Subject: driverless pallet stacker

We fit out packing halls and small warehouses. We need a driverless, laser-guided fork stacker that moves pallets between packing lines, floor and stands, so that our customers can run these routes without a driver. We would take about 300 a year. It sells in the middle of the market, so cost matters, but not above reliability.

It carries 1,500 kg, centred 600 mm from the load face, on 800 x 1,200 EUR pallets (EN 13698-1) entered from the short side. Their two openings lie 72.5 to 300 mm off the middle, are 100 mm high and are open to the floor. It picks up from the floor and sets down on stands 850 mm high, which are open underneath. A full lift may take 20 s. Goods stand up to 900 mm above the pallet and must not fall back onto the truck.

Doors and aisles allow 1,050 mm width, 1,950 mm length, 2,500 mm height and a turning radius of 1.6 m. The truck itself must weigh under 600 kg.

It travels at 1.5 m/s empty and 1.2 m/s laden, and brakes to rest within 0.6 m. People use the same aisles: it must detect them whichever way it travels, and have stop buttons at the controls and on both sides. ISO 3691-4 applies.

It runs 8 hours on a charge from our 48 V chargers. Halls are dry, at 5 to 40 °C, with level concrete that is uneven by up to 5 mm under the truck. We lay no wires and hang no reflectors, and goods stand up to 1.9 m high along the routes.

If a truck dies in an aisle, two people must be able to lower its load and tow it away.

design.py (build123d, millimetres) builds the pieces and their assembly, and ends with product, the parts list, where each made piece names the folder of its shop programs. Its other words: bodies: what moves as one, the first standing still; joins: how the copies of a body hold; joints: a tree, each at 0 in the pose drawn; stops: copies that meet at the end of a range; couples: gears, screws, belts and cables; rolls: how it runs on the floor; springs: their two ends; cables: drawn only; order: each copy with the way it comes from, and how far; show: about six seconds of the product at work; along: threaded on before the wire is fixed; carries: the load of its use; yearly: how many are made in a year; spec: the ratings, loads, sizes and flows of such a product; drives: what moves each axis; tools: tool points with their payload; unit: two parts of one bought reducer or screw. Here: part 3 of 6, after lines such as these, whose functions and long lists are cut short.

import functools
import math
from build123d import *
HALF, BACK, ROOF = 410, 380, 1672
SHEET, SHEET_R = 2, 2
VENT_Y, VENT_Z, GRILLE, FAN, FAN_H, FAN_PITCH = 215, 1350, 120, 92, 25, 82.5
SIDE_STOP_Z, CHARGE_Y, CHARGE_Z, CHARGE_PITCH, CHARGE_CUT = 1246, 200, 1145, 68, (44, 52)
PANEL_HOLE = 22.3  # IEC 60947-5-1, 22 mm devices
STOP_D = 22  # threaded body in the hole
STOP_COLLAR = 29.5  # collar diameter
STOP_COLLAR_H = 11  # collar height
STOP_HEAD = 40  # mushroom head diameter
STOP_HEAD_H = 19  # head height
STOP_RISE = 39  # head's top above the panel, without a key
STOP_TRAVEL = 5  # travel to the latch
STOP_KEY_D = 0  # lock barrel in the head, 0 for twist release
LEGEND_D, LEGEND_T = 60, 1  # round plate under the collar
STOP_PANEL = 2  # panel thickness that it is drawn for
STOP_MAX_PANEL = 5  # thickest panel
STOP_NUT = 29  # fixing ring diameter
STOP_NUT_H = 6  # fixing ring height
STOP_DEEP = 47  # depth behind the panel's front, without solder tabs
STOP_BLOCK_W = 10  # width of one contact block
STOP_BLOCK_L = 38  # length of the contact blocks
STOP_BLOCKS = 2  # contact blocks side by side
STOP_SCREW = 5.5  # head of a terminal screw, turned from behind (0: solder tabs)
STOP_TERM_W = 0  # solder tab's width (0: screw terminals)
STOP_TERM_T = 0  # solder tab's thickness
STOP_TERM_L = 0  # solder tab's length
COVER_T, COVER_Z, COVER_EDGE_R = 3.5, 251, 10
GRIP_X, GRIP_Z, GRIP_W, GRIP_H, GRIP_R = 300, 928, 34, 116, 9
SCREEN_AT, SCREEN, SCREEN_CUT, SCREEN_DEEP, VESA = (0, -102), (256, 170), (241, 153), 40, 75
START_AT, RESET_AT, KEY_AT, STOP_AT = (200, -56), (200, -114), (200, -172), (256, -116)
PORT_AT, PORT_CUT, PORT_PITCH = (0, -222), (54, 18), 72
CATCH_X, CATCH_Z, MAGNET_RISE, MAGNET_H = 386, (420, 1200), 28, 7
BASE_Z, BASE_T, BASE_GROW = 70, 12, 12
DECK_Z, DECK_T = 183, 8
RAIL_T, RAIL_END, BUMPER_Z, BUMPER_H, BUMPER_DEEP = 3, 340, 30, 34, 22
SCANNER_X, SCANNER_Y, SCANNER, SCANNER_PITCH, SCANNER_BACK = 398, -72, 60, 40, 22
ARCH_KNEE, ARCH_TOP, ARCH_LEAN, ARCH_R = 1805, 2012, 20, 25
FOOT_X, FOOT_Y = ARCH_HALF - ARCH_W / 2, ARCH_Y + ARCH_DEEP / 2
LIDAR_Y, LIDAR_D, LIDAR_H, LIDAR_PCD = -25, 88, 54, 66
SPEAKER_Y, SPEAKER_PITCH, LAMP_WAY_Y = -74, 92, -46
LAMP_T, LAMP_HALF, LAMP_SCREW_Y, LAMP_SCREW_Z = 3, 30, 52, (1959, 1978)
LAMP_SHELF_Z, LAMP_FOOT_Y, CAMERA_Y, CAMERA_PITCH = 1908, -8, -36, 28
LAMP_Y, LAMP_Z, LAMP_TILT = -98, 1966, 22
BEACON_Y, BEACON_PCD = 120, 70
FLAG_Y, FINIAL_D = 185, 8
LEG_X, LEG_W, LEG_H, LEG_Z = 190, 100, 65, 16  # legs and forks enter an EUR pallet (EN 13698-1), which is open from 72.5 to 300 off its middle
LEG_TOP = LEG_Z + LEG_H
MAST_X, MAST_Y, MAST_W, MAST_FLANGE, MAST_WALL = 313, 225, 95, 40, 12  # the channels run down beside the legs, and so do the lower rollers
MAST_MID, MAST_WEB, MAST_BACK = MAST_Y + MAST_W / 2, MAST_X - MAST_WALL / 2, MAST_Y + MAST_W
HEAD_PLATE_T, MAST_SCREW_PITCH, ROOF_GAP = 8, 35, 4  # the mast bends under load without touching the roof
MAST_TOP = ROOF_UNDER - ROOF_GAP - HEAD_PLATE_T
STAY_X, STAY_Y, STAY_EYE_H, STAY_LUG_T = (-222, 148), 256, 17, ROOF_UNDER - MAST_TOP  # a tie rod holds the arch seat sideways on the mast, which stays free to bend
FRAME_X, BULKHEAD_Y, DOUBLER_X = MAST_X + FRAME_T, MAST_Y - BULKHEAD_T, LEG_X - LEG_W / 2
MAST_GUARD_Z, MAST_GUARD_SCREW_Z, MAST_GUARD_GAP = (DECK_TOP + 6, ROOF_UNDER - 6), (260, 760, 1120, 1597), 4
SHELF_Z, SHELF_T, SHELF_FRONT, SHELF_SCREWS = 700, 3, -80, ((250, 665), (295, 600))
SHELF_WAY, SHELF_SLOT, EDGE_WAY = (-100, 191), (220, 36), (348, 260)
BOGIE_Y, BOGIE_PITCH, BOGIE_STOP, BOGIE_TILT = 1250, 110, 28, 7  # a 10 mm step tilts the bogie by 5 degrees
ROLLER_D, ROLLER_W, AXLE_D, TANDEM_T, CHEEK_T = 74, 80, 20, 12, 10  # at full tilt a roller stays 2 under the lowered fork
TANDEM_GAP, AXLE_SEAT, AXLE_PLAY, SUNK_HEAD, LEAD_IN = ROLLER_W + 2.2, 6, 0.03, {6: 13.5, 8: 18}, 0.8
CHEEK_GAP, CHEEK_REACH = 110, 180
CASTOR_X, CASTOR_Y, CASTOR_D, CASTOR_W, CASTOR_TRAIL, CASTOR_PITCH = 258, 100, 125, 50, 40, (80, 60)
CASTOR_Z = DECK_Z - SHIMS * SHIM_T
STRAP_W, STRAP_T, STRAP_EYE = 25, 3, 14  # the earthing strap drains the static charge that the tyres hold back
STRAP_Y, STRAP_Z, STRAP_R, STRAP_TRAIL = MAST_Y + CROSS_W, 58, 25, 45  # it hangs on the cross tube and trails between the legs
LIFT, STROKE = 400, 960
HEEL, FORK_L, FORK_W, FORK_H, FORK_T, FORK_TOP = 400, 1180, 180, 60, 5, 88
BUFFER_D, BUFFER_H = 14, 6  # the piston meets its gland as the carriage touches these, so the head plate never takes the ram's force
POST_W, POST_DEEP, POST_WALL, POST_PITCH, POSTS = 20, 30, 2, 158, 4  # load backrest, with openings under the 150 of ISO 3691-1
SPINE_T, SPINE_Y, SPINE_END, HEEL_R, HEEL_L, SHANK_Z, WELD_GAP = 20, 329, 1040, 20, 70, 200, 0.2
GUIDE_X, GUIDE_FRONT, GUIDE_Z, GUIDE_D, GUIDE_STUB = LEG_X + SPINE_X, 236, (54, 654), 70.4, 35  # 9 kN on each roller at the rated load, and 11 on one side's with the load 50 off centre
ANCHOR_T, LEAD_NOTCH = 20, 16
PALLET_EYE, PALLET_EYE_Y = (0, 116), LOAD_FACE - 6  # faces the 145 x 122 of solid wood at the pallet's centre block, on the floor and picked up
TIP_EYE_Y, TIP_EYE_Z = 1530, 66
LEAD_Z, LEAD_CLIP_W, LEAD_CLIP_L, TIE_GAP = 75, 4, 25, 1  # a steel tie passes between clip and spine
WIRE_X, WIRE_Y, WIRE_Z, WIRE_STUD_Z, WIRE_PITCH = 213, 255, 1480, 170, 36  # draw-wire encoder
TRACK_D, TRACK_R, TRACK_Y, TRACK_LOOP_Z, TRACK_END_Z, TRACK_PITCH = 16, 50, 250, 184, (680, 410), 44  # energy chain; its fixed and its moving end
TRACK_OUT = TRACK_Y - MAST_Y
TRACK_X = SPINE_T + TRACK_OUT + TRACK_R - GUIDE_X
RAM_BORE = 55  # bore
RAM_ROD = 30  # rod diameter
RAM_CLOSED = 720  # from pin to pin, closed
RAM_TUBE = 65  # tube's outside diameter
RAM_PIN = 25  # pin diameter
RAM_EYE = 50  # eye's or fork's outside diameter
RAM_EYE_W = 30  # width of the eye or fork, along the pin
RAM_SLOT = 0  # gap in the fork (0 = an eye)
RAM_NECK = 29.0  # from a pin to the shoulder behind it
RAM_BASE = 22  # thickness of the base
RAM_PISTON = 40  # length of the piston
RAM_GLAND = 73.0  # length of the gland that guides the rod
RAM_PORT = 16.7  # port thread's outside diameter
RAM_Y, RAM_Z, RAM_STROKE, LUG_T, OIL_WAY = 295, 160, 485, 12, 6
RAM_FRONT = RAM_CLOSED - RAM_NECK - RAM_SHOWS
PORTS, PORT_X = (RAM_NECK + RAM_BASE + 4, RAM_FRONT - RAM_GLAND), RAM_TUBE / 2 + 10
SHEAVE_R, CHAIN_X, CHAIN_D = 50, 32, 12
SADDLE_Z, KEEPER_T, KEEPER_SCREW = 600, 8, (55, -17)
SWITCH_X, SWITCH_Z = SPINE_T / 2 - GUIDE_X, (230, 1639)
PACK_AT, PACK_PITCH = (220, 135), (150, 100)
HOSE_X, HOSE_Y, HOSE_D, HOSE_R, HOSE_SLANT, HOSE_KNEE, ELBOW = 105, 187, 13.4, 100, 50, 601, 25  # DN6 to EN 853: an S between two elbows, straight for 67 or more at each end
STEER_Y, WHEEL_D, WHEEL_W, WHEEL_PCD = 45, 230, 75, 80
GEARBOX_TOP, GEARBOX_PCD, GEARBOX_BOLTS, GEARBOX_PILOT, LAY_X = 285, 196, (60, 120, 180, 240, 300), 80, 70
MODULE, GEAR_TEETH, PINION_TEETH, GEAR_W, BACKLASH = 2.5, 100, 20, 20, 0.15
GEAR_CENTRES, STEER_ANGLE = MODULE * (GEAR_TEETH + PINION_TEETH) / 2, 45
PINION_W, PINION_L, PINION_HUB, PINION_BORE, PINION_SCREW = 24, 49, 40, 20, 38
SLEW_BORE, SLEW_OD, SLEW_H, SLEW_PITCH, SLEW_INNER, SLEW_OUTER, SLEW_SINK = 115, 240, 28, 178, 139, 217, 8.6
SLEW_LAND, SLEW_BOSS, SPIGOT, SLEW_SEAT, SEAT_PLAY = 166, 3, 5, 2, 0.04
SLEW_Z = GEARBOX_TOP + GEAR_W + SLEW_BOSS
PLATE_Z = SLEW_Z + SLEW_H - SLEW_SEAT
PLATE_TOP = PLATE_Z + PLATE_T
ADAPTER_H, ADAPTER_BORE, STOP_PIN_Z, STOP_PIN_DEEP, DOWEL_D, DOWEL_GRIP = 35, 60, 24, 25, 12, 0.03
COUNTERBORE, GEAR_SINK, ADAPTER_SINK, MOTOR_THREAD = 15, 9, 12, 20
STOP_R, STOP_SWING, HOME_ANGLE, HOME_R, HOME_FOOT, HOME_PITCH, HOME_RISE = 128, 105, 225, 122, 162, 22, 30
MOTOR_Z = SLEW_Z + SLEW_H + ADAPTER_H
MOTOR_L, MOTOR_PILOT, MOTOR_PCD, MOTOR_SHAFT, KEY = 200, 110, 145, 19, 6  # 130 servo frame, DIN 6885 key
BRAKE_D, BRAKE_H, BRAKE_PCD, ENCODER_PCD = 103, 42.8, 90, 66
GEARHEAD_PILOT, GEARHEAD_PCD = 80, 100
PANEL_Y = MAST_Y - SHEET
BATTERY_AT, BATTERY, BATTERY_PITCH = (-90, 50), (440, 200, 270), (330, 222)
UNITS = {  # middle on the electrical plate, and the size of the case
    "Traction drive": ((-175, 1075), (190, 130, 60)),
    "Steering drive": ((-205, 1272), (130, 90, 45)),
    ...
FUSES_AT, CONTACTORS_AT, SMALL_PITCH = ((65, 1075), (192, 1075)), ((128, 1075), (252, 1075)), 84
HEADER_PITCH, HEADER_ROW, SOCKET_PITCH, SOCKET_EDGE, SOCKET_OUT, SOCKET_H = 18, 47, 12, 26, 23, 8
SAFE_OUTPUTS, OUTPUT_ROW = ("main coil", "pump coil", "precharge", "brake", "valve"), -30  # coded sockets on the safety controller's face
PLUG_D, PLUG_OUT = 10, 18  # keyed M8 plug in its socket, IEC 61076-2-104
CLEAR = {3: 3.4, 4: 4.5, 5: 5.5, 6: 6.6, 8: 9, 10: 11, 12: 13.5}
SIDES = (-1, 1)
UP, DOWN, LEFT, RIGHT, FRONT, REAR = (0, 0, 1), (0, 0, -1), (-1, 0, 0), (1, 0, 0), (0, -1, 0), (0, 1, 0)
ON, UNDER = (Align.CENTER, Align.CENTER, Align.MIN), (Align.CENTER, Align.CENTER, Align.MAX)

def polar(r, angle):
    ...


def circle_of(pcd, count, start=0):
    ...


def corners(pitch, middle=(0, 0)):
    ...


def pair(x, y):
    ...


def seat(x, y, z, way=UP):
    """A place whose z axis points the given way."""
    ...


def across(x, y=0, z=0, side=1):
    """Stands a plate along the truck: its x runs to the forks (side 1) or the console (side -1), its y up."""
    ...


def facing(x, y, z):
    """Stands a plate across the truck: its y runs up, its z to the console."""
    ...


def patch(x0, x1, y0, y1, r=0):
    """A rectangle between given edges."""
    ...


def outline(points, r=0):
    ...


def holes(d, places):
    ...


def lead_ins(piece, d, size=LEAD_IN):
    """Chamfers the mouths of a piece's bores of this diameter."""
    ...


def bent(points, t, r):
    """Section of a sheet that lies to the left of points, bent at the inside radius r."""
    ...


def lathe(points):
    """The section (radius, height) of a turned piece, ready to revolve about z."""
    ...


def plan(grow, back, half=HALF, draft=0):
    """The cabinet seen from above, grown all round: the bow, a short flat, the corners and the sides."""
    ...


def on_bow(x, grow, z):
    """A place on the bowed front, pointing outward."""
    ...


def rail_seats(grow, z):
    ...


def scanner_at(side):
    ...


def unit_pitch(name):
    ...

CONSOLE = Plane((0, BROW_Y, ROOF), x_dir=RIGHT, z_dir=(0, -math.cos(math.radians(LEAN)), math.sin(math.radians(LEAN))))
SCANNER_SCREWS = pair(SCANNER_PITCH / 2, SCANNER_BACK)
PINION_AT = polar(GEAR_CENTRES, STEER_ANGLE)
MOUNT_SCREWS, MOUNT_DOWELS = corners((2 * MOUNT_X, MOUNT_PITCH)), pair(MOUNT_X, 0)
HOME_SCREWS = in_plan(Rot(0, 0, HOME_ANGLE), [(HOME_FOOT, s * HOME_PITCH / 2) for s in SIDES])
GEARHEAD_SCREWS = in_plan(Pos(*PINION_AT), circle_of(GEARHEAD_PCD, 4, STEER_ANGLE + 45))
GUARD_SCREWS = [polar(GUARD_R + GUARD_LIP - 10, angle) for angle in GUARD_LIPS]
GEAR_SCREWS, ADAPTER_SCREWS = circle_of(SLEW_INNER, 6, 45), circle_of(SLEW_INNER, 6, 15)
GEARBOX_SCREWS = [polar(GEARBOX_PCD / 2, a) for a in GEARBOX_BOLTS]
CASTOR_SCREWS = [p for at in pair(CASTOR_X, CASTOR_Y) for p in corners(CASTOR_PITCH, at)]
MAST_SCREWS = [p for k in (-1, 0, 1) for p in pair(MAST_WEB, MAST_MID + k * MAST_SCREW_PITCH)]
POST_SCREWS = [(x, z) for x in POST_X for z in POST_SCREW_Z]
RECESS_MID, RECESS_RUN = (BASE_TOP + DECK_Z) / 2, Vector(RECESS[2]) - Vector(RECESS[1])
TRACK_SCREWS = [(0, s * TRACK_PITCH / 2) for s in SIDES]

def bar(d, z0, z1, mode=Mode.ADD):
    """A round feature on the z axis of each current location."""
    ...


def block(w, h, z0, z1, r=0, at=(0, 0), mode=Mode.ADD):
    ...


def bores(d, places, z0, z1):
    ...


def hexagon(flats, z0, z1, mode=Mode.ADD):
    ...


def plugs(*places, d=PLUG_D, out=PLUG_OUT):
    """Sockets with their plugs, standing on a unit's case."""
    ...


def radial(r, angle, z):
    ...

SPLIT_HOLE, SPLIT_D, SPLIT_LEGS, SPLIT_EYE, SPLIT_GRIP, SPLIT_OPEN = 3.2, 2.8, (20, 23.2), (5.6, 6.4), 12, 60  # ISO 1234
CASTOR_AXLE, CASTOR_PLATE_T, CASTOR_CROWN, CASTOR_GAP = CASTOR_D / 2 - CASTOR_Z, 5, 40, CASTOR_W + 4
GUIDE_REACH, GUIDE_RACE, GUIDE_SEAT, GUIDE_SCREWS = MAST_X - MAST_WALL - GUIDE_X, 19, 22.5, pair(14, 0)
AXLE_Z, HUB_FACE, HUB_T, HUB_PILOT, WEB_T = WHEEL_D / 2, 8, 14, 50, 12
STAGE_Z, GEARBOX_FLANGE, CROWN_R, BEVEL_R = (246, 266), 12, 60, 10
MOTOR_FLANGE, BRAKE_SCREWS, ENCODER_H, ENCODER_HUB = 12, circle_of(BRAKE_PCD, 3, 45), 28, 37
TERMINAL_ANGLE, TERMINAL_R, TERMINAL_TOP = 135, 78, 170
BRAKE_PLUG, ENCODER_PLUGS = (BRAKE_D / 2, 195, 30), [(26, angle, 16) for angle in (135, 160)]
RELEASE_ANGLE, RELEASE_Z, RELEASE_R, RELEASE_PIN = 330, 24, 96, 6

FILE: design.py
def make_traction_stator():
    with BuildPart() as case:
        bar(MOTOR_PILOT, 1 - SPIGOT, 0)
        bar(SLEW_LAND, 0, MOTOR_FLANGE)
        bar(120, 0, MOTOR_L)
        bar(128, MOTOR_L - 18, MOTOR_L)
        extrude(Pos(0, 0, TERMINAL_TOP) * Rot(0, 0, TERMINAL_ANGLE) * patch(50, TERMINAL_R + 13, -28, 28, 4), amount=60, dir=DOWN)  # terminal box
        plugs(Pos(*polar(TERMINAL_R, TERMINAL_ANGLE), TERMINAL_TOP), d=23)
        bar(71, 24, MOTOR_L - 24, Mode.SUBTRACT)
        Hole(12.55)
        bores(CLEAR[8], circle_of(MOTOR_PCD, 4), 0, MOTOR_FLANGE)
        bores(5, BRAKE_SCREWS, MOTOR_L - 15, MOTOR_L)
    return case.part


def make_traction_rotor():
    with BuildPart() as rotor:
        bar(MOTOR_SHAFT, -40, MOTOR_L + 24)
        bar(12, MOTOR_L, MOTOR_L + BRAKE_H + ENCODER_HUB)
        bar(25, -2, MOTOR_L)
        bar(70, 24.2, MOTOR_L - 24.2)
        for z0, z1 in ((-38, -10), (MOTOR_L + 1, MOTOR_L + 21)):
            block(KEY, KEY, z0, z1, at=(MOTOR_SHAFT / 2 - 0.5, 0))
    return rotor.part


def make_brake_body():
    with BuildPart() as body:
        bar(BRAKE_D, 14.5, BRAKE_H)
        chamfer(body.edges().group_by(Axis.Z)[-1], 1)
        bar(BRAKE_D - 1, 8.6, 14.5)  # armature
        with Locations(*BRAKE_SCREWS):
            bar(9, 0, 10)
        plugs(radial(*BRAKE_PLUG))
        with Locations(*[radial(BRAKE_D / 2, RELEASE_ANGLE + 90 * s, RELEASE_Z) for s in SIDES]):
            bar(RELEASE_PIN, -RELEASE_PIN, 1, Mode.SUBTRACT)
        bar(35, 0, BRAKE_H, Mode.SUBTRACT)
        bores(5.4, BRAKE_SCREWS, 0, BRAKE_H)
        bores(4, pair(ENCODER_PCD / 2, 0), BRAKE_H - 10, BRAKE_H)
    return body.part


def make_brake_lever():  # latches the brake open for towing; its switch then bars driving
    r = BRAKE_D / 2
    with BuildPart() as lever:
        with BuildSketch():
            Circle(r + 5)
            Circle(r + 1, mode=Mode.SUBTRACT)
            add(patch(-BRAKE_D, -8, -BRAKE_D, BRAKE_D), mode=Mode.SUBTRACT)
        extrude(amount=7, both=True)
        with Locations(*[radial(r, 90 * s, 0) for s in SIDES]):
            bar(RELEASE_PIN, -RELEASE_PIN, RELEASE_PIN)
        with Locations(seat(0, 0, 0, RIGHT)):
            bar(8, r + 2, RELEASE_R)
            bar(16, RELEASE_R - 16, RELEASE_R + 8)
    return lever.part


def make_brake_disc():
    with BuildPart() as disc:
        bar(78, 0.1, 8.5)
        bar(34, 0.1, 20)
        Hole(MOTOR_SHAFT / 2)
        block(MOTOR_SHAFT / 2 + 2.8, KEY, 0, 20, at=(MOTOR_SHAFT / 4 + 1.4, 0), mode=Mode.SUBTRACT)
    return disc.part


def make_encoder_case():
    with BuildPart() as case:
        block(ENCODER_PCD + 12, 20, 0, 3, 5)
        bar(52, 0, ENCODER_H)
        plugs(*[radial(*at) for at in ENCODER_PLUGS])
        Hole(10.05)
        bar(44, 13.9, 16.1, Mode.SUBTRACT)
        bores(CLEAR[4], pair(ENCODER_PCD / 2, 0), 0, 3)
    return case.part


def make_encoder_disc():
    with BuildPart() as disc:
        bar(20, 2, ENCODER_HUB)
        bar(42, 14, 16)
        Hole(6)
        with Locations(seat(0, 0, ENCODER_HUB - 4, LEFT)):
            bar(3, 0, 10, Mode.SUBTRACT)
    return disc.part


GEARHEAD_FLANGE, STEERING_L, SERVO_PLUGS = 10, 235, pair(13, 0)


def make_steering_servo():
    with BuildPart() as case:
        bar(GEARHEAD_PILOT, -SPIGOT, 0)
        chamfer(case.edges().group_by(Axis.Z)[0], LEAD_IN)
        block(90, 90, 0, GEARHEAD_FLANGE, 12)
        bar(82, 0, 105)
        block(60, 60, 105, STEERING_L - 28, 7)
        bar(56, 105, STEERING_L)
        plugs(*[(x, y, STEERING_L) for x, y in SERVO_PLUGS], d=14)
        bar(25.1, -SPIGOT, 40, Mode.SUBTRACT)
        bar(60, 19.9, 60.1, Mode.SUBTRACT)
        bores(CLEAR[6], circle_of(GEARHEAD_PCD, 4, 45), 0, GEARHEAD_FLANGE)
    return case.part


PINION_Z = GEARBOX_TOP - (PINION_W - GEAR_W) / 2


def make_steering_shaft():
    shoulder = PINION_Z + PINION_L - PLATE_TOP
    with BuildPart() as shaft:
        bar(58, 20, 60)
        bar(25, shoulder, 20)
        bar(PINION_BORE - 0.02, shoulder - 40, shoulder)
        block(KEY, KEY - 0.02, shoulder - 35, shoulder - 3, at=(PINION_BORE / 2 - 0.5, 0))
    return shaft.part


# ---------------------------------------------------------------- Bought: hydraulics


def ram_helper(x, way):
    with BuildPart() as end:  # an eye, or a fork when SLOT isn't 0
        with Locations(Location((x, 0, 0), (90, 0, 0))):
            Cylinder(RAM_EYE / 2, RAM_EYE_W)
        chamfer(end.edges().filter_by(GeomType.CIRCLE), 1.5)  # leads it between the lugs
        with Locations((x + way * RAM_NECK / 2, 0, 0)):
            Box(RAM_NECK, RAM_EYE_W - 4, RAM_EYE * 0.8)
        with Locations(Location((x, 0, 0), (90, 0, 0))):
            Cylinder(RAM_PIN / 2 + 0.1, RAM_EYE_W, mode=Mode.SUBTRACT)
        lead_ins(end, RAM_PIN + 0.2)
        if RAM_SLOT:
            with Locations((x, 0, 0)):
                Box(RAM_EYE + 3, RAM_SLOT, RAM_EYE + 3, mode=Mode.SUBTRACT)
    return end.part


def make_ram_barrel():
    front = RAM_FRONT
    with BuildPart() as barrel:
        with Locations(Location(((RAM_NECK + front) / 2, 0, 0), (0, 90, 0))):
            Cylinder(RAM_TUBE / 2, front - RAM_NECK)
        chamfer(barrel.edges().filter_by(GeomType.CIRCLE), 2)
        with BuildSketch(Plane.YZ.offset(front - 10)):
            Circle(RAM_TUBE / 2)
            Circle(RAM_TUBE / 2 - 1, mode=Mode.SUBTRACT)
        extrude(amount=1.5, mode=Mode.SUBTRACT)  # the joint of the screwed gland
        for x in (RAM_NECK + RAM_BASE + 4, front - RAM_GLAND):  # oil ports
            with Locations((x, 0, RAM_TUBE / 4 + 5)):
                Cylinder(RAM_PORT / 2 + 4, RAM_TUBE / 2 + 10)
            with Locations((x, 0, RAM_TUBE / 2 + 4)):
                Cylinder(RAM_PORT / 2, 12, mode=Mode.SUBTRACT)
            bores(OIL_WAY, [(x, 0)], RAM_BORE / 2 - 3, PORT_X)
        with Locations(Location(((RAM_NECK + RAM_BASE + front - RAM_GLAND) / 2, 0, 0), (0, 90, 0))):
            Cylinder(RAM_BORE / 2, front - RAM_GLAND - RAM_NECK - RAM_BASE, mode=Mode.SUBTRACT)
        with Locations(Location((front - RAM_GLAND / 2, 0, 0), (0, 90, 0))):
            Cylinder(RAM_ROD / 2 + 0.05, RAM_GLAND + 2, mode=Mode.SUBTRACT)
        add(ram_helper(0, 1))
    return barrel.part


def make_ram_rod():
    tail = RAM_NECK + RAM_BASE
    with BuildPart() as rod:
        with Locations(Location((tail + RAM_PISTON / 2, 0, 0), (0, 90, 0))):
            Cylinder(RAM_BORE / 2 - 0.05, RAM_PISTON)
        with Locations(Location(((tail + RAM_CLOSED - RAM_NECK + 2) / 2, 0, 0), (0, 90, 0))):
            Cylinder(RAM_ROD / 2, RAM_CLOSED - RAM_NECK + 2 - tail)
        add(ram_helper(RAM_CLOSED, -1))
    return rod.part


def elbow(reach, hexagon_l):
    """A G3/8 fitting whose swivel elbow turns the hose toward +y."""
    with BuildPart() as fitting:
        bar(RAM_PORT, -11, 0)
        hexagon(22, 0, hexagon_l)
        bar(16, hexagon_l, reach + 8)
        with Locations(seat(0, 0, reach, REAR)):
            bar(14, 0, ELBOW)
            bar(OIL_WAY, 0, ELBOW, Mode.SUBTRACT)
        bar(OIL_WAY + 1, -11, reach + OIL_WAY / 2 + 1, Mode.SUBTRACT)
    return fitting.part


def make_burst_valve():
    return elbow(HOSE_X - PORT_X, 34)


def make_pump_elbow():
    return elbow(PACK_AT[0] - PACK_PORT[0] - HOSE_X, 14)


def make_breather():
    with BuildPart() as plug:
        bar(RAM_PORT, -10, 0)
        hexagon(19, 0, 7)
        Hole(1)
    return plug.part


PACK_FOOT, PACK_BLOCK, PACK_TOP, PACK_PORT, VALVE_X, VALVE_L, PACK_STUDS = 8, 75, 265, (68, HOSE_Y - PACK_AT[1], 40), (-25, 30), 108, pair(22, -30)
GAUGE_PORT, GAUGE_X, GAUGE_L = 13.2, 60, 46  # G1/4, on the cylinder's side of the check valve
VALVE_PLUG, KNOB_STEM = (VALVE_X[0], 20 - VALVE_L, PACK_PORT[2] + 17), 10


def make_power_pack():
    with BuildPart() as pack:
        bar(120, -180, 0)  # tank
        fillet(pack.edges().group_by(Axis.Z)[0], 12)
        block(PACK_PITCH[0] + 20, PACK_PITCH[1] + 30, 0, PACK_FOOT, 8)
        block(120, 126, 0, PACK_BLOCK, 4)  # manifold
        bar(114, PACK_BLOCK, PACK_TOP)  # motor
        with Locations(*[seat(x, 0, PACK_PORT[2], FRONT) for x in VALVE_X]):  # lowering and relief valves
            bar(34, 0, VALVE_L)
        with Locations(seat(0, *PACK_PORT[1:], LEFT)):  # pressure port
            bar(24, 0, PACK_PORT[0])
            bar(RAM_PORT, PACK_PORT[0] - 12, PACK_PORT[0], Mode.SUBTRACT)
        with Locations(seat(GAUGE_X, 0, PACK_PORT[2], RIGHT)):
            Hole(GAUGE_PORT / 2, 13)
        with Locations(seat(VALVE_X[0], -VALVE_L, PACK_PORT[2], FRONT)):
            Hole(4, KNOB_STEM + 2)
        plugs(VALVE_PLUG)
        with Locations(*PACK_STUDS):
            bar(10, PACK_TOP, PACK_TOP + POLE_H)
        bores(CLEAR[6], corners(PACK_PITCH), 0, PACK_FOOT)
    return pack.part


def make_lowering_knob():  # screws the lowering valve open by hand
    with BuildPart() as knob:
        bar(8, -KNOB_STEM, 0)
        bar(12, 0, 6)
        bar(26, 6, 18)
        fillet(knob.edges().group_by(Axis.Z)[-1], 3)
    return knob.part


def make_pressure_sensor():
    with BuildPart() as sensor:
        bar(GAUGE_PORT, -12, 0)
        hexagon(22, 0, 10)
        bar(21, 10, GAUGE_L)
        plugs((0, 0, GAUGE_L))
    return sensor.part


def make_lift_buffer():
    with BuildPart() as buffer:
        Cone(BUFFER_D / 2 - 1.1, BUFFER_D / 2, BUFFER_H, align=UNDER)
    return buffer.part


ANCHOR_EYE, ANCHOR_TAIL, ANCHOR_PIN, ANCHOR_NUT_H = 62, 60, 55, 10.8  # the chain pulls it up: a full nut under the plate carries, backed by lock nut and split pin


def make_chain_anchor():
    with BuildPart() as anchor:
        bar(12, -ANCHOR_TAIL, 24)
        block(18, 16, 24, ANCHOR_EYE, 2)
        with Locations(seat(0, 0, -ANCHOR_PIN, REAR)):
            Hole(SPLIT_HOLE / 2)
    return anchor.part


# ---------------------------------------------------------------- Bought: electrics

BATTERY_FOOT, UNIT_FOOT, POLES, POLE_H = 4, 3, pair(150, 55), 14
BATTERY_PORTS = {"plus": (-175, -20), "minus": (-175, 10), "pilot": (-145, -20), "data": (-60, 55)}  # the charge port's poles and pilot, and CAN
CONTACTOR_STUD, CONTACTOR_D, FUSE_STUD = (15, 76), 58, (24, 38)


def make_battery():
    w, d, h = BATTERY
    with BuildPart() as battery:
        block(w, d, 0, h, 8)
        block(BATTERY_PITCH[0] + 30, BATTERY_PITCH[1] + 18, 0, BATTERY_FOOT, 4)
        with Locations(*POLES):
            bar(24, h, h + POLE_H)
        plugs(*[(x, y, h) for x, y in BATTERY_PORTS.values()], d=16, out=POLE_H)
        with Locations((0, -45)):  # isolator
            bar(60, h, h + 8)
        block(14, 54, h + 8, h + 28, 4, (0, -45))
        for side in SIDES:  # handles
            extrude(Plane.YZ.offset(side * (w / 2 - 14)) * bent([(55, h - 1), (55, h + 38), (-55, h + 38), (-55, h - 1)], 8, 6), amount=6, both=True)
        bores(CLEAR[6], corners(BATTERY_PITCH), 0, BATTERY_FOOT)
    return battery.part

def make_unit(name, fins=0, rows=(-1,), outputs=0):  # a boxed unit on a foot, with a row of coded sockets on its lower side, or on both
    w, h, d = UNITS[name][1]
    with BuildPart() as unit:
        block(w, h + 28, 0, UNIT_FOOT, 4)
        block(w, h, 0, d, 3)
        for x in range(SOCKET_EDGE, w - SOCKET_EDGE + 1, SOCKET_PITCH):
            for row in rows:
                block(SOCKET_PITCH - 2, SOCKET_H, SOCKET_OUT - 9, SOCKET_OUT + 9, at=(x - w / 2, row * (h + SOCKET_H) / 2))
        for k in range(outputs):
            block(SOCKET_PITCH + 6, SOCKET_PITCH - 2, d, d + SOCKET_H, at=((2 * k - outputs + 1) * SOCKET_PITCH, OUTPUT_ROW))
        for k in range(fins):
            block(4, h, d - 8, d, at=((k - (fins - 1) / 2) * 10, 0), mode=Mode.SUBTRACT)
        bores(CLEAR[4], corners(unit_pitch(name)), 0, UNIT_FOOT)
    return unit.part


def make_contactor():
    with BuildPart() as contactor:
        block(30, SMALL_PITCH + 14, 0, UNIT_FOOT, 6)
        bar(CONTACTOR_D, 0, 62)
        block(28, 12, 34, 46, at=(0, CONTACTOR_D / 2))  # socket of coil and auxiliary contact
        with Locations(*pair(CONTACTOR_STUD[0], 0)):
            bar(12, 62, CONTACTOR_STUD[1])
        bores(CLEAR[4], [(0, s * SMALL_PITCH / 2) for s in SIDES], 0, UNIT_FOOT)
    return contactor.part


def make_fuse_holder():
    with BuildPart() as holder:
        block(30, SMALL_PITCH + 14, 0, UNIT_FOOT, 6)
        block(30, 68, 0, 26, 3)
        with Locations(*[(0, s * FUSE_STUD[0]) for s in SIDES]):
            bar(12, 26, FUSE_STUD[1])
        bar(8, 26, FUSE_STUD[1])  # behind the second, small fuse
        bores(CLEAR[4], [(0, s * SMALL_PITCH / 2) for s in SIDES], 0, UNIT_FOOT)
    return holder.part


def make_grommet(hole, sheet, blind=False):
    with BuildPart() as grommet:
        bar(hole, -sheet, 0)
        for z in (-sheet - 2, 0):
            bar(hole + 4, z, z + 2)
        bar(hole - 5, -sheet - 2, 0 if blind else 2, Mode.SUBTRACT)
    return grommet.part


def make_edge_trim():
    with BuildPart() as trim:
        for grow, z0, z1, mode in ((0, -SHELF_T, 0, Mode.ADD), (4, -SHELF_T - 2, -SHELF_T, Mode.ADD), (4, 0, 2, Mode.ADD), (-4, -SHELF_T - 2, 2, Mode.SUBTRACT)):
            with BuildSketch(Plane.XY.offset(z0)):
                SlotOverall(SHELF_SLOT[0] + grow, SHELF_SLOT[1] + grow)
            extrude(amount=z1 - z0, mode=mode)
    return trim.part


TRACK_END, TRACK_FOOT = 24, 3


def make_track_end(way):  # the energy chain leaves it the given way, and its leads pass through
    with BuildPart() as end:
        block(16, TRACK_PITCH + 16, 0, TRACK_FOOT, 3)
        block(TRACK_END, TRACK_END, 0, TRACK_OUT + TRACK_END / 2, 2)
        with Locations(seat(0, 0, TRACK_OUT, way)):
            Hole(TRACK_D / 2 - 1)
        bores(CLEAR[6], TRACK_SCREWS, 0, TRACK_FOOT)
    return end.part


def make_earthing_strap():
    with BuildPart() as strap:
        extrude(Plane.YZ * bent([(0, STRAP_Z + STRAP_W / 2), (0, 0), (STRAP_TRAIL, 0)], STRAP_T, STRAP_R), amount=STRAP_W / 2, both=True)
        with Locations(seat(0, STRAP_T, STRAP_Z, REAR)):
            Hole(STRAP_EYE / 2, STRAP_T)
    return strap.part


def make_strap_eyelet():  # takes the screw's force
    with BuildPart() as eyelet:
        Cylinder(STRAP_EYE / 2, STRAP_T, align=ON)
        Hole(CLEAR[6] / 2)
    return eyelet.part


def make_lead_clip():  # a tie holds the lead under it
    with BuildPart() as clip:
        block(LEAD_CLIP_W, LEAD_CLIP_L, LEAD_Z + 2.5 - FORK_TOP + FORK_T, 0)
        block(LEAD_CLIP_W, 6, -3, 0, mode=Mode.SUBTRACT)
    return clip.part


WIRE_CASE, WIRE_EXIT, WIRE_GRIP = 50, 42, GUIDE_X - SPINE_T - WIRE_X


def make_wire_encoder():  # its foot on z = 0 and its drum below
    with BuildPart() as encoder:
        block(WIRE_CASE, WIRE_CASE, -WIRE_CASE, 0, 4)
        bar(40, -WIRE_CASE - 36, -WIRE_CASE)
        bar(12, 0, 14)  # plug
        with Locations(seat(0, 0, MAST_Y - WIRE_Y, FRONT)):
            bar(10, 0, WIRE_EXIT)
        bores(4, [(0, s * WIRE_PITCH / 2) for s in SIDES], -10, 0)
    return encoder.part


def make_wire_stud():
    with BuildPart() as stud:
        bar(6, -10, WIRE_GRIP + 5)
        hexagon(10, 0, WIRE_GRIP - 3)
        bar(10, WIRE_GRIP + 3, WIRE_GRIP + 5)
    return stud.part


EYE_L = 45
EYE_TAIL = Pos(0, 0, -EYE_L - PLUG_OUT)


def make_barrel_sensor():  # M12 x 1, its face on z = 0
    with BuildPart() as sensor:
        bar(12, -EYE_L, 0)
        plugs(seat(0, 0, -EYE_L, DOWN))
    return sensor.part


SCANNER_H, SCANNER_EYE, SCANNER_PLUG = 46, 86, DECK_T + 2


def make_scanner_case():
    with BuildPart() as case:
        block(SCANNER, SCANNER, -SCANNER_H, 0, 5)
        plugs((0, SCANNER_BACK), out=SCANNER_PLUG)
        bores(4, SCANNER_SCREWS, -10, 0)
    return case.part


def make_scanner_hood():
    with BuildPart() as hood:
        revolve(lathe([(0, -SCANNER_H), (26, -SCANNER_H), (24, 4 - SCANNER_EYE), (20, -SCANNER_EYE), (0, -SCANNER_EYE)]), Axis.Z)
    return hood.part


def make_bumper():
    grow = BASE_GROW + RAIL_T
    with BuildPart() as bumper:
        extrude(plan(grow + BUMPER_DEEP, RAIL_END), amount=BUMPER_H, dir=UP)
        fillet([e for e in bumper.edges() if e.center().Y < RAIL_END - 1 and e.bounding_box().size.Z < 1], 13)
        extrude(plan(grow + 0.2, RAIL_END + 1), amount=BUMPER_H, dir=UP, mode=Mode.SUBTRACT)
    return bumper.part


def make_screen_case():
    with BuildPart() as case:
        block(*SCREEN, 0, 5, 4)
        block(SCREEN_CUT[0] - 1, SCREEN_CUT[1] - 1, -SCREEN_DEEP, 0, 4)
        block(SCREEN[0] - 5, SCREEN[1] - 5, 3.5, 5, 2, mode=Mode.SUBTRACT)
        bores(4, corners((VESA, VESA)), -SCREEN_DEEP, 10 - SCREEN_DEEP)
    return case.part


DISPLAY = (218, 134)


def make_screen_bezel():
    with BuildPart() as bezel:
        block(SCREEN[0] - 5, SCREEN[1] - 5, 3.5, 5.4, 2)
        block(DISPLAY[0] + 2, DISPLAY[1] + 2, 3.5, 5.4, mode=Mode.SUBTRACT)
    return bezel.part


def make_screen_glass():
    with BuildPart() as glass:
        block(*DISPLAY, 3.5, 5)
    return glass.part


def make_collar():
    """The part of a 22 mm device that stands in the panel."""
    with BuildPart() as collar:
        bar(29.5, 0, 9)
        fillet(collar.edges().group_by(Axis.Z)[-1], 1.2)
        bar(22, -13, 0)
    return collar.part


def make_button_cap():
    with BuildPart() as cap:
        bar(25, 9, 14)
        fillet(cap.edges().group_by(Axis.Z)[-1], 2)
    return cap.part


def make_legend_plate():
    with BuildPart() as plate:
        bar(LEGEND_D, -LEGEND_T, 0)
        Hole(PANEL_HOLE / 2)
    return plate.part


def make_stop_body():
    with BuildPart() as body:
        Cylinder(STOP_COLLAR / 2, STOP_COLLAR_H, align=(Align.CENTER, Align.CENTER, Align.MIN))
        fillet(body.edges().group_by(Axis.Z)[-1], 1.2)
        Cylinder(STOP_D / 2, STOP_MAX_PANEL + STOP_NUT_H + 2, rotation=(180, 0, 0), align=(Align.CENTER, Align.CENTER, Align.MIN))
        with Locations((0, 0, STOP_COLLAR_H)):
            Cylinder(0.41 * STOP_D + 0.15, 2 * STOP_TRAVEL + 2, mode=Mode.SUBTRACT)  # the head's stem slides here
    return body.part


def make_stop_head():
    with BuildPart() as head:
        with Locations((0, 0, STOP_RISE - STOP_HEAD_H / 2)):
            Cylinder(STOP_HEAD / 2, STOP_HEAD_H)
        fillet(head.edges().group_by(Axis.Z)[-1], 0.5 * STOP_HEAD_H)
        fillet(head.edges().group_by(Axis.Z)[0], 1.5)
        with Locations((0, 0, STOP_COLLAR_H - 0.8)):
            Cylinder(0.41 * STOP_D, STOP_RISE - STOP_COLLAR_H - 2, align=(Align.CENTER, Align.CENTER, Align.MIN))
        if STOP_KEY_D:
            with Locations((0, 0, STOP_RISE - 1)):
                Cylinder(STOP_KEY_D / 2, 5, align=(Align.CENTER, Align.CENTER, Align.MIN))
            with Locations((0, 0, STOP_RISE + 4)):
                Box(2, 0.55 * STOP_KEY_D, 6, mode=Mode.SUBTRACT)  # keyway
        else:
            with BuildSketch(Plane.XY.offset(STOP_RISE)):  # arrows that show the way to turn
                for a in (0, 120, 240):
                    SlotArc(CenterArc((0, 0), 0.19 * STOP_HEAD, a, 60), 0.035 * STOP_HEAD)
                    with Locations(Location((0.19 * STOP_HEAD * math.cos(math.radians(a)), 0.19 * STOP_HEAD * math.sin(math.radians(a)), 0), (0, 0, a + 30))):
                        RegularPolygon(0.07 * STOP_HEAD, 3)
            extrude(amount=-0.7, mode=Mode.SUBTRACT)
    return head.part


def make_stop_nut():
    with BuildPart() as nut:
        with Locations((0, 0, -STOP_PANEL - STOP_NUT_H / 2)):
            Cylinder(STOP_NUT / 2, STOP_NUT_H)
            with PolarLocations(STOP_NUT / 2, 12):
                Cylinder(0.05 * STOP_NUT, STOP_NUT_H, mode=Mode.SUBTRACT)
            Cylinder(STOP_D / 2, STOP_NUT_H, mode=Mode.SUBTRACT)
    return nut.part


def make_stop_contacts():
    top = -STOP_MAX_PANEL - STOP_NUT_H - 2
    with BuildPart() as contacts:
        with Locations((0, 0, top - 3)):
            Box(STOP_COLLAR, STOP_COLLAR, 6)  # coupling on the body's end
        fillet(contacts.edges().filter_by(Axis.Z), 2)
        with Locations((0, 0, (top - 6 - STOP_DEEP) / 2)):
            with GridLocations(STOP_BLOCK_W, 0, STOP_BLOCKS, 1):
                Box(STOP_BLOCK_W - 0.3, STOP_BLOCK_L, STOP_DEEP + top - 6)
        if STOP_SCREW:
            with GridLocations(STOP_BLOCK_W, STOP_BLOCK_L, STOP_BLOCKS, 2):
                with Locations((0, 0, 8 - STOP_DEEP)):
                    Box(4.5, 12, 4.5, mode=Mode.SUBTRACT)  # the wire goes in at the block's end
            with GridLocations(STOP_BLOCK_W, STOP_BLOCK_L - 10, STOP_BLOCKS, 2):
                with Locations((0, 0, -STOP_DEEP)):
                    Cylinder(STOP_SCREW / 2 + 0.5, 6, mode=Mode.SUBTRACT)
                with Locations((0, 0, 2.2 - STOP_DEEP)):
                    Cylinder(STOP_SCREW / 2, 2.4)  # terminal screw, sunk
                with Locations((0, 0, 1 - STOP_DEEP)):
                    Box(STOP_SCREW, 1, 1.6, mode=Mode.SUBTRACT)
        else:
            with Locations((0, 0, -STOP_DEEP - STOP_TERM_L / 2)):
                with GridLocations(STOP_BLOCK_W, STOP_BLOCK_L - 1.6 * STOP_TERM_W, STOP_BLOCKS, 2):
                    Box(STOP_TERM_W, STOP_TERM_T, STOP_TERM_L)
    return contacts.part


def make_selector_knob():
    with BuildPart() as knob:
        bar(27, 9, 16)
        block(8, 28, 16, 28, 3)
    return knob.part


KEY_EYE, KEY_HOLE, KEY_T, KEY_RING, RING_WIRE = 31, 5, 2.4, 22, 1.2
RING_DROP = (KEY_HOLE - RING_WIRE + KEY_RING) / 2 - 0.08  # from a key's eye to the middle of the ring that hangs in it


def make_key():
    with BuildPart() as key:
        bar(20, 9, 14)
        extrude(Plane.YZ * patch(-11, 11, 13, 38, 6), amount=KEY_T / 2, both=True)
        with Locations(seat(0, 0, KEY_EYE, RIGHT)):
            Hole(KEY_HOLE / 2)
    return key.part


def make_key_ring():
    with BuildPart() as ring:
        Torus(KEY_RING / 2, RING_WIRE / 2, rotation=(90, 0, 0))
    return ring.part


def make_spare_key():  # hangs by its eye
    with BuildPart() as key:
        with BuildSketch(Plane.YZ):
            add(patch(-11, 11, -16, 7, 6))
            add(outline([(-4, -15), (4, -15), (4, -40), (0, -44), (-4, -40)]))
            holes(KEY_HOLE, [(0, 0)])
        extrude(amount=KEY_T / 2, both=True)
    return key.part


CONTACT_DEEP = 47


def make_contact_block():  # with its fixing ring
    with BuildPart() as contacts:
        bar(29, -19, -SHEET)
        block(20, 38, -CONTACT_DEEP, -19, 2)
        bar(22, -14, 0, Mode.SUBTRACT)
    return contacts.part


def make_socket_nut():
    with BuildPart() as nut:
        hexagon(27, -SHEET - 5, -SHEET)
        Hole(11)
    return nut.part


PLUG_L = 42


def make_pendant_plug():
    with BuildPart() as plug:
        revolve(lathe([(0, 9), (13, 9), (13, 22), (9, 24), (9, 34), (5, PLUG_L), (0, PLUG_L)]), Axis.Z)
    return plug.part


def make_service_port():
    with BuildPart() as port:
        block(90, 28, 0, 7, 13)
        fillet(port.edges().group_by(Axis.Z)[-1], 2)
        block(58, 20, 7, 10, 4, (2, 0))
        block(PORT_CUT[0] - 1, PORT_CUT[1] - 1, -22, 0, 3)
        bores(3, pair(PORT_PITCH / 2, 0), 0, 5.5)
    return port.part


GRILLE_T = 10


def make_grille():
    with BuildPart() as grille:
        block(GRILLE, GRILLE, 0, GRILLE_T, 5)
        chamfer(grille.edges().group_by(Axis.Z)[-1], 2)
        for k in range(-5, 6):
            block(GRILLE - 18, 4.5, 8.6 if abs(k) > 3 else 0, GRILLE_T, at=(0, 9.5 * k), mode=Mode.SUBTRACT)
        bores(4, corners((FAN_PITCH, FAN_PITCH)), 0, 8.2)
    return grille.part


def make_fan():
    with BuildPart() as fan:
        block(FAN, FAN, 0, FAN_H, 6)
        Hole(FAN / 2 - 2)
        bar(36, 0, FAN_H - 1)
        for angle in (0, 90):
            with Locations(Rot(0, 0, angle) * Pos(0, 0, 1.5)):
                Box(FAN - 2, 4, 3)
        with PolarLocations(29, 7):
            with Locations(Pos(0, 0, 14) * Rot(40, 0, 0)):
                Box(25, 20, 1.2)
        bores(CLEAR[4], corners((FAN_PITCH, FAN_PITCH)), 0, FAN_H)
    return fan.part


FAN_GUARD_T = 2


def make_fan_guard():
    with BuildPart() as guard:
        with BuildSketch():
            for r in range(44, 0, -8):
                Circle(r)
                Circle(r - FAN_GUARD_T, mode=Mode.SUBTRACT)
            for angle in (45, -45):
                Rectangle(FAN_PITCH * math.sqrt(2), FAN_GUARD_T, rotation=angle)
            with GridLocations(FAN_PITCH, FAN_PITCH, 2, 2):
                Circle(4.5)
                Circle(CLEAR[4] / 2, mode=Mode.SUBTRACT)
        extrude(amount=FAN_GUARD_T)
    return guard.part


CHARGE_DEEP = 34


def make_charge_socket():
    with BuildPart() as socket:
        block(68, 84, 0, 15, 5)
        fillet(socket.edges().group_by(Axis.Z)[-1], 2.5)
        for k in range(-4, 5):  # ribs on the flap
            block(54, 3, 13.5, 15, at=(0, 7.5 * k), mode=Mode.SUBTRACT)
        block(CHARGE_CUT[0] - 1, CHARGE_CUT[1] - 1, -CHARGE_DEEP, 0, 3)
        bores(4, [(0, s * CHARGE_PITCH / 2) for s in SIDES], 0, 10)
    return socket.part


BEACON_BASE, BEACON_RIBS = 38, (42, 49, 56)


def make_beacon_base():
    with BuildPart() as base:
        revolve(lathe([(0, 0), (51, 0), (51, BEACON_BASE - 4), (48, BEACON_BASE), (0, BEACON_BASE)]), Axis.Z)
        plugs(seat(0, 0, 0, DOWN))
        bores(4, circle_of(BEACON_PCD, 3, 90), 0, 12)
    return base.part


def make_beacon_lamp():
    with BuildPart() as lamp:
        revolve(lathe([(0, BEACON_BASE), (38, BEACON_BASE), (34, 66), (32, 112), (0, 116)]), Axis.Z)
    return lamp.part


def make_beacon_dome():
    with BuildPart() as dome:
        for inset, mode in ((0, Mode.ADD), (2, Mode.SUBTRACT)):
            with BuildSketch(Plane.XZ) as section:
                add(outline([(0, BEACON_BASE), (48 - inset, BEACON_BASE), (42 - inset, 143 - inset), (0, 143 - inset)]))
                fillet(section.vertices().group_by(Axis.Y)[-1].sort_by(Axis.X)[-1], 38 - inset)
            revolve(axis=Axis.Z, mode=mode)
        for z in BEACON_RIBS:
            revolve(lathe([(46.5, z - 2), (48.5, z - 1), (48.5, z + 1), (46.5, z + 2)]), Axis.Z)
    return dome.part


def make_aerial():
    with BuildPart() as aerial:
        revolve(lathe([(0, -12), (4, -12), (4, 0), (7, 0), (7, 60), (6, 130), (3, 175), (2.5, 205), (0, 206)]), Axis.Z)
    return aerial.part


PENDANT, PENDANT_BASE, STICK_X, GLAND_Z = (112, 60, 52), 3, 8, 26


def make_pendant_magnet():
    with BuildPart() as magnet:
        block(PENDANT[0] - 12, PENDANT[1] - 12, 0, PENDANT_BASE, 4)
    return magnet.part


def make_pendant_box():
    with BuildPart() as box:
        block(*PENDANT[:2], PENDANT_BASE, PENDANT[2], 6)
        fillet(box.edges().group_by(Axis.Z)[-1], 3)
        bores(22, [(STICK_X, 0)], PENDANT[2] - 12, PENDANT[2])
        with Locations(seat(0, -PENDANT[1] / 2, GLAND_Z, FRONT)):
            Hole(8, 10)
    return box.part


def make_joystick():
    with BuildPart() as stick:
        block(46, 46, 0, 3, 4)
        bar(22, -10, 0)
        revolve(lathe([(0, 3), (21, 3), (21, 10), (16, 13), (17, 19), (12, 22), (12, 28), (9, 32), (16, 42), (18, 55), (16, 68), (9, 76), (0, 78)]), Axis.Z)
    return stick.part


GLAND_L = 34


def make_pendant_gland():
    with BuildPart() as gland:
        revolve(lathe([(0, -8), (8, -8), (8, 0), (10, 0), (10, 14), (7, 18), (4.5, GLAND_L), (0, GLAND_L)]), Axis.Z)
    return gland.part


LIDAR_FOOT, LIDAR_CROWN, LIDAR_PLUGS = 14, 8, pair(6, 0)


def make_lidar_case():
    with BuildPart() as case:
        bar(LIDAR_D, 0, LIDAR_FOOT)
        bar(40, 0, LIDAR_H - 1)
        bar(LIDAR_D - 4, LIDAR_H - LIDAR_CROWN, LIDAR_H)
        fillet(case.edges().group_by(Axis.Z)[-1], 4)
        bar(26, 0, 8, Mode.SUBTRACT)
        plugs(*[seat(x, y, 8, DOWN) for x, y in LIDAR_PLUGS], out=8)
        bores(4, circle_of(LIDAR_PCD, 3, 90), 0, 10)
    return case.part


def make_lidar_window():
    with BuildPart() as window:
        bar(LIDAR_D - 2, LIDAR_FOOT, LIDAR_H - LIDAR_CROWN)
        Hole(LIDAR_D / 2 - 4)
    return window.part


def make_speaker():
    with BuildPart() as speaker:
        block(SPEAKER_PITCH + 14, 24, 0, UNIT_FOOT, 4)
        block(76, 34, 0, 126, 4)
        plugs(seat(0, 17, 88, REAR))
        with Locations(seat(0, -17, 88, FRONT)):
            Cone(20, 32, 8, align=UNDER, mode=Mode.SUBTRACT)
        bores(CLEAR[4], pair(SPEAKER_PITCH / 2, 0), 0, UNIT_FOOT)
    return speaker.part


LAMP_FACE = Plane((0, LAMP_Y, LAMP_Z), x_dir=RIGHT, z_dir=(0, -math.cos(math.radians(LAMP_TILT)), -math.sin(math.radians(LAMP_TILT))))
LAMP_OVAL, LAMP_PLUG = (68, 39), (0, LAMP_Y + 74, LAMP_Z + 32)


def make_spotlight():
    with BuildPart() as lamp:
        for back, a, b in ((0, 73, 45), (16, 74, 49), (40, 69, 49), (62, 56, 40), (78, 34, 23)):
            with BuildSketch(LAMP_FACE.offset(-back)):
                Ellipse(a, b)
        loft()
        with BuildSketch(LAMP_FACE):
            Ellipse(*LAMP_OVAL)
        extrude(amount=-3, mode=Mode.SUBTRACT)
        with BuildSketch(LAMP_FACE):  # visor
            Ellipse(72.5, 44.5)
            Ellipse(70, 42, mode=Mode.SUBTRACT)
            add(patch(-80, 80, -50, 18), mode=Mode.SUBTRACT)
        extrude(amount=8)
        with Locations(LAMP_FACE.location * seat(0, 47, -18, REAR)):  # the rim's screw
            bar(8, 0, 4)
            hexagon(3, 2.5, 4, Mode.SUBTRACT)
        plugs(seat(*LAMP_PLUG, REAR), out=8)
        foot = LAMP_SHELF_Z + LAMP_T
        block(26, 22, foot, foot + 14, 4, (0, LAMP_FOOT_Y))
        extrude(Plane.YZ * outline([(LAMP_FOOT_Y - 10, foot + 13), (LAMP_FOOT_Y + 10, foot + 13), (LAMP_FOOT_Y - 16, LAMP_Z + 28), (LAMP_FOOT_Y - 40, LAMP_Z + 22)]), amount=9, both=True)
        bores(6, [(0, LAMP_FOOT_Y)], foot, foot + 12)
    return lamp.part


def make_spotlight_lens():
    with BuildPart() as lens:
        with BuildSketch(Plane.XY.offset(-3)):
            Ellipse(LAMP_OVAL[0] - 0.3, LAMP_OVAL[1] - 0.3)
        extrude(amount=3)
        with Locations(*pair(31, 0)):
            add(revolve(lathe([(0, 0), (28, 0), (24, 4), (14, 8), (0, 10)]), Axis.Z, mode=Mode.PRIVATE))
    return lens.part


def make_camera():
    with BuildPart() as camera:
        block(CAMERA_PITCH + 12, 22, -52, 0, 3)
        plugs(seat(0, 11, -11, REAR), out=8)
        extrude(Plane.XZ.offset(8) * patch(-41, 41, -44, -7, 9), amount=26, dir=FRONT)
        extrude(Plane.XZ.offset(33) * patch(-34, 34, -33, -18, 6), amount=1, dir=FRONT, mode=Mode.SUBTRACT)
        bores(4, pair(CAMERA_PITCH / 2, 0), -10, 0)
    return camera.part


FLAG_TOP = 210


def make_flag_stick():
    with BuildPart() as stick:
        bar(4, -20, FLAG_TOP)
        with Locations((0, 0, FLAG_TOP)):
            Sphere(FINIAL_D / 2)
        block(8, 16, -24, -2, 1.5)
    return stick.part


def make_flag():
    with BuildPart() as flag:
        for z, out, wide, thick in ((-26, 20, 3, 2), (4, 26, 20, 9), (48, 25, 22, 10), (120, 19, 16, 8), (FLAG_TOP - 22, 13, 10, 5), (FLAG_TOP - 8, 6, 4.3, 2)):
            with BuildSketch(Plane.XY.offset(z)):
                with Locations((out, 0)):
                    Ellipse(wide, thick)
        loft(ruled=True)
        bar(4, 0, FLAG_TOP, Mode.SUBTRACT)
    return flag.part


# ---------------------------------------------------------------- Where everything stands

DRIVE = Pos(0, STEER_Y, 0)
CARRIAGE = Pos(0, 0, LIFT)
ON_CONSOLE = CONSOLE.location
ON_HEAD = Pos(0, FOOT_Y, ARCH_TOP)
ON_PANEL = facing(0, PANEL_Y, 0)
ON_AXLE = DRIVE * seat(0, 0, AXLE_Z, RIGHT)
ON_GEARHEAD = DRIVE * Pos(*PINION_AT, 0) * Rot(0, 0, STEER_ANGLE)
MOTOR_TOP = MOTOR_Z + MOTOR_L
FORKS = [s * LEG_X for s in SIDES]
ROLLERS = [(x, BOGIE_Y + s * BOGIE_PITCH / 2, ROLLER_D / 2) for x in FORKS for s in SIDES]
TANDEMS = [Location(Plane((x + s * TANDEM_GAP / 2, BOGIE_Y, ROLLER_D / 2), x_dir=REAR, z_dir=(s, 0, 0))) for x in FORKS for s in SIDES]
GUIDES = [across(s * GUIDE_X, MAST_MID, z + LIFT, s) for s in SIDES for z in GUIDE_Z]
CATCHES = [(s * CATCH_X, z) for s in SIDES for z in CATCH_Z]
ANCHORS = [Pos(s * CHAIN_X, RAM_Y - SHEAVE_R, SADDLE_Z + ANCHOR_T) for s in SIDES] + [Pos(s * CHAIN_X, RAM_Y + SHEAVE_R, LIFT + LEG_TOP + ANCHOR_T) for s in SIDES]
WALLS = [across(s * HALF, 0, 0, s) for s in SIDES]
VENTS = [wall * Pos(s * VENT_Y, VENT_Z) for s, wall in zip(SIDES, WALLS)]
STOP_BUTTONS = [ON_CONSOLE * Pos(*STOP_AT, LEGEND_T)] + [wall * Pos(s * VENT_Y, SIDE_STOP_Z, LEGEND_T) for s, wall in zip(SIDES, WALLS)]
CHARGER = WALLS[0] * Pos(-CHARGE_Y, CHARGE_Z)
SCANNERS = [Pos(0, 0, DECK_Z) * scanner_at(s) for s in SIDES]
CAMERA = Pos(0, CAMERA_Y, LAMP_SHELF_Z)
SWITCHES = [seat(SWITCH_X, GUIDE_FRONT - 2, z, REAR) for z in SWITCH_Z] + [DRIVE * seat(*polar(HOME_R, HOME_ANGLE), SLEW_Z + SLEW_H + STOP_PIN_Z + DOWEL_D / 2 + 2, DOWN)]
EYES = [seat(x, TIP_EYE_Y + 18, TIP_EYE_Z + LIFT, REAR) for x in FORKS] + [seat(PALLET_EYE[0], PALLET_EYE_Y, PALLET_EYE[1] + LIFT, REAR)]
FLAGS = [Pos(s * (HALF + 4.05), FLAG_Y, ROOF) * Rot(0, 0, 90 - 90 * s) for s in SIDES]
FLIP = Rot(180, 0, 0)
CASTORS = [Pos(x, y, CASTOR_Z) for x, y in pair(CASTOR_X, CASTOR_Y)]
TRACK_ENDS = [Location(Plane((TRACK_X + TRACK_R, MAST_Y, TRACK_END_Z[0]), x_dir=UP, z_dir=REAR)), across(SPINE_T - GUIDE_X, TRACK_Y, LIFT + TRACK_END_Z[1])]
CUPS = [on_bow(x, -COVER_T - 0.7, GRIP_Z) * FLIP for x, _ in pair(GRIP_X, 0)]
RING_AT = CONSOLE.from_local_coords((*KEY_AT, KEY_EYE)) - Vector(0, 0, RING_DROP)
PORT_Z = SHELF_Z + PACK_PORT[2]
GAUGE = seat(PACK_AT[0] + GAUGE_X, PACK_AT[1], PORT_Z, RIGHT)
RECESSES = [Pos(0, 0, RECESS_MID) * Rot(0, turn, 0) for turn in (180, 0)]
UNDER_ANCHORS = [at * Pos(0, 0, -ANCHOR_T) * FLIP for at in ANCHORS]


def spots(place, points, z, down=False):
    return [place * Pos(x, y, z) * (FLIP if down else Location()) for x, y in points]


ORIGIN = Location()
CAP, BUTTON, SUNK = "ISO4762", "ISO7380", "ISO10642"
SCREWS = {  # standard, size, length and places; those in the drive, the bogies and the lift go in with medium threadlocker
    "Bogie screw": (CAP, 8, 20, [seat(x + s * (CHEEK_GAP / 2 + CHEEK_T), BOGIE_Y + BOGIE_STOP, ROLLER_D / 2, (s, 0, 0)) for x in FORKS for s in SIDES]),
    "Axle screw": (SUNK, 8, 20, [p for at in TANDEMS for p in spots(at, pair(BOGIE_PITCH / 2, 0), TANDEM_T - 0.04)]),
    "Castor screw": (CAP, 8, 20, spots(ORIGIN, CASTOR_SCREWS, CASTOR_Z - CASTOR_PLATE_T, True)),
    "Strap screw": (CAP, 6, 12, [seat(0, STRAP_Y + STRAP_T, STRAP_Z, REAR)]),
    "Rail screw": (CAP, 6, 12, rail_seats(BASE_GROW + RAIL_T, BASE_Z + BASE_T / 2)),
    "Scanner screw": (CAP, 4, 16, [p for at in SCANNERS for p in spots(at, SCANNER_SCREWS, DECK_T)]),
    "Slewing screw": (CAP, 8, 30, spots(DRIVE, circle_of(SLEW_OUTER, 12), SLEW_Z + SLEW_SINK, True)),
    "Gear screw": (CAP, 8, 30, spots(DRIVE, GEAR_SCREWS, GEARBOX_TOP + GEAR_SINK, True)),
    "Guard screw": (CAP, 6, 12, spots(DRIVE, GUARD_SCREWS, PLATE_Z - SHEET, True)),
    "Gearbox screw": (CAP, 10, 30, spots(DRIVE, GEARBOX_SCREWS, GEARBOX_TOP - GEARBOX_FLANGE, True)),
    "Wheel screw": (CAP, 10, 25, spots(ON_AXLE, circle_of(WHEEL_PCD, 5), HUB_FACE - WEB_T, True)),
    "Adapter screw": (CAP, 8, 40, spots(DRIVE, ADAPTER_SCREWS, MOTOR_Z - ADAPTER_SINK)),
    "Motor screw": (CAP, 8, 30, spots(DRIVE, circle_of(MOTOR_PCD, 4), MOTOR_Z + MOTOR_FLANGE)),
    "Brake screw": (CAP, 5, 55, spots(DRIVE, BRAKE_SCREWS, MOTOR_TOP + BRAKE_H)),
    "Encoder screw": (CAP, 4, 10, spots(DRIVE, pair(ENCODER_PCD / 2, 0), MOTOR_TOP + BRAKE_H + 3)),
    "Gearhead screw": (CAP, 6, 20, spots(DRIVE, GEARHEAD_SCREWS, PLATE_TOP + GEARHEAD_FLANGE)),
    "Mount screw": (CAP, 10, 35, spots(DRIVE, MOUNT_SCREWS, PLATE_TOP)),
    "Bracket screw": (CAP, 4, 10, spots(DRIVE, HOME_SCREWS, PLATE_TOP + SHEET)),
    "Keeper screw": (CAP, 8, 25, spots(Pos(0, RAM_Y), pair(*KEEPER_SCREW), SADDLE_Z + ANCHOR_T + KEEPER_T)),
    "Roller screw": (CAP, 5, 12, [p for at in GUIDES for p in spots(at, GUIDE_SCREWS, GUIDE_SEAT)]),

    "Mast screw": (SUNK, 6, 20, spots(ORIGIN, MAST_SCREWS, MAST_TOP + HEAD_PLATE_T - 0.03)),
    "Stay screw": (CAP, 8, 25, spots(ORIGIN, [(x, STAY_Y) for x in STAY_X], MAST_TOP - STAY_EYE_H, True)),
    "Backrest screw": (CAP, 6, 12, [seat(x, HEEL + POST_WALL, z + LIFT, REAR) for x, z in POST_SCREWS]),
    "Track screw": (CAP, 6, 10, [p for at in TRACK_ENDS for p in spots(at, TRACK_SCREWS, TRACK_FOOT)]),
    "Side screw": (CAP, 6, 12, [seat(s * MAST_WEB, MAST_BACK + SHEET, z, REAR) for s in SIDES for z in MAST_GUARD_SCREW_Z]),
    "Shelf screw": (CAP, 8, 12, [seat(s * (FRAME_X + SHELF_T), y, z, (s, 0, 0)) for s in SIDES for y, z in SHELF_SCREWS]),
    "Pack screw": (CAP, 6, 16, spots(ORIGIN, corners(PACK_PITCH, PACK_AT), SHELF_Z + PACK_FOOT)),
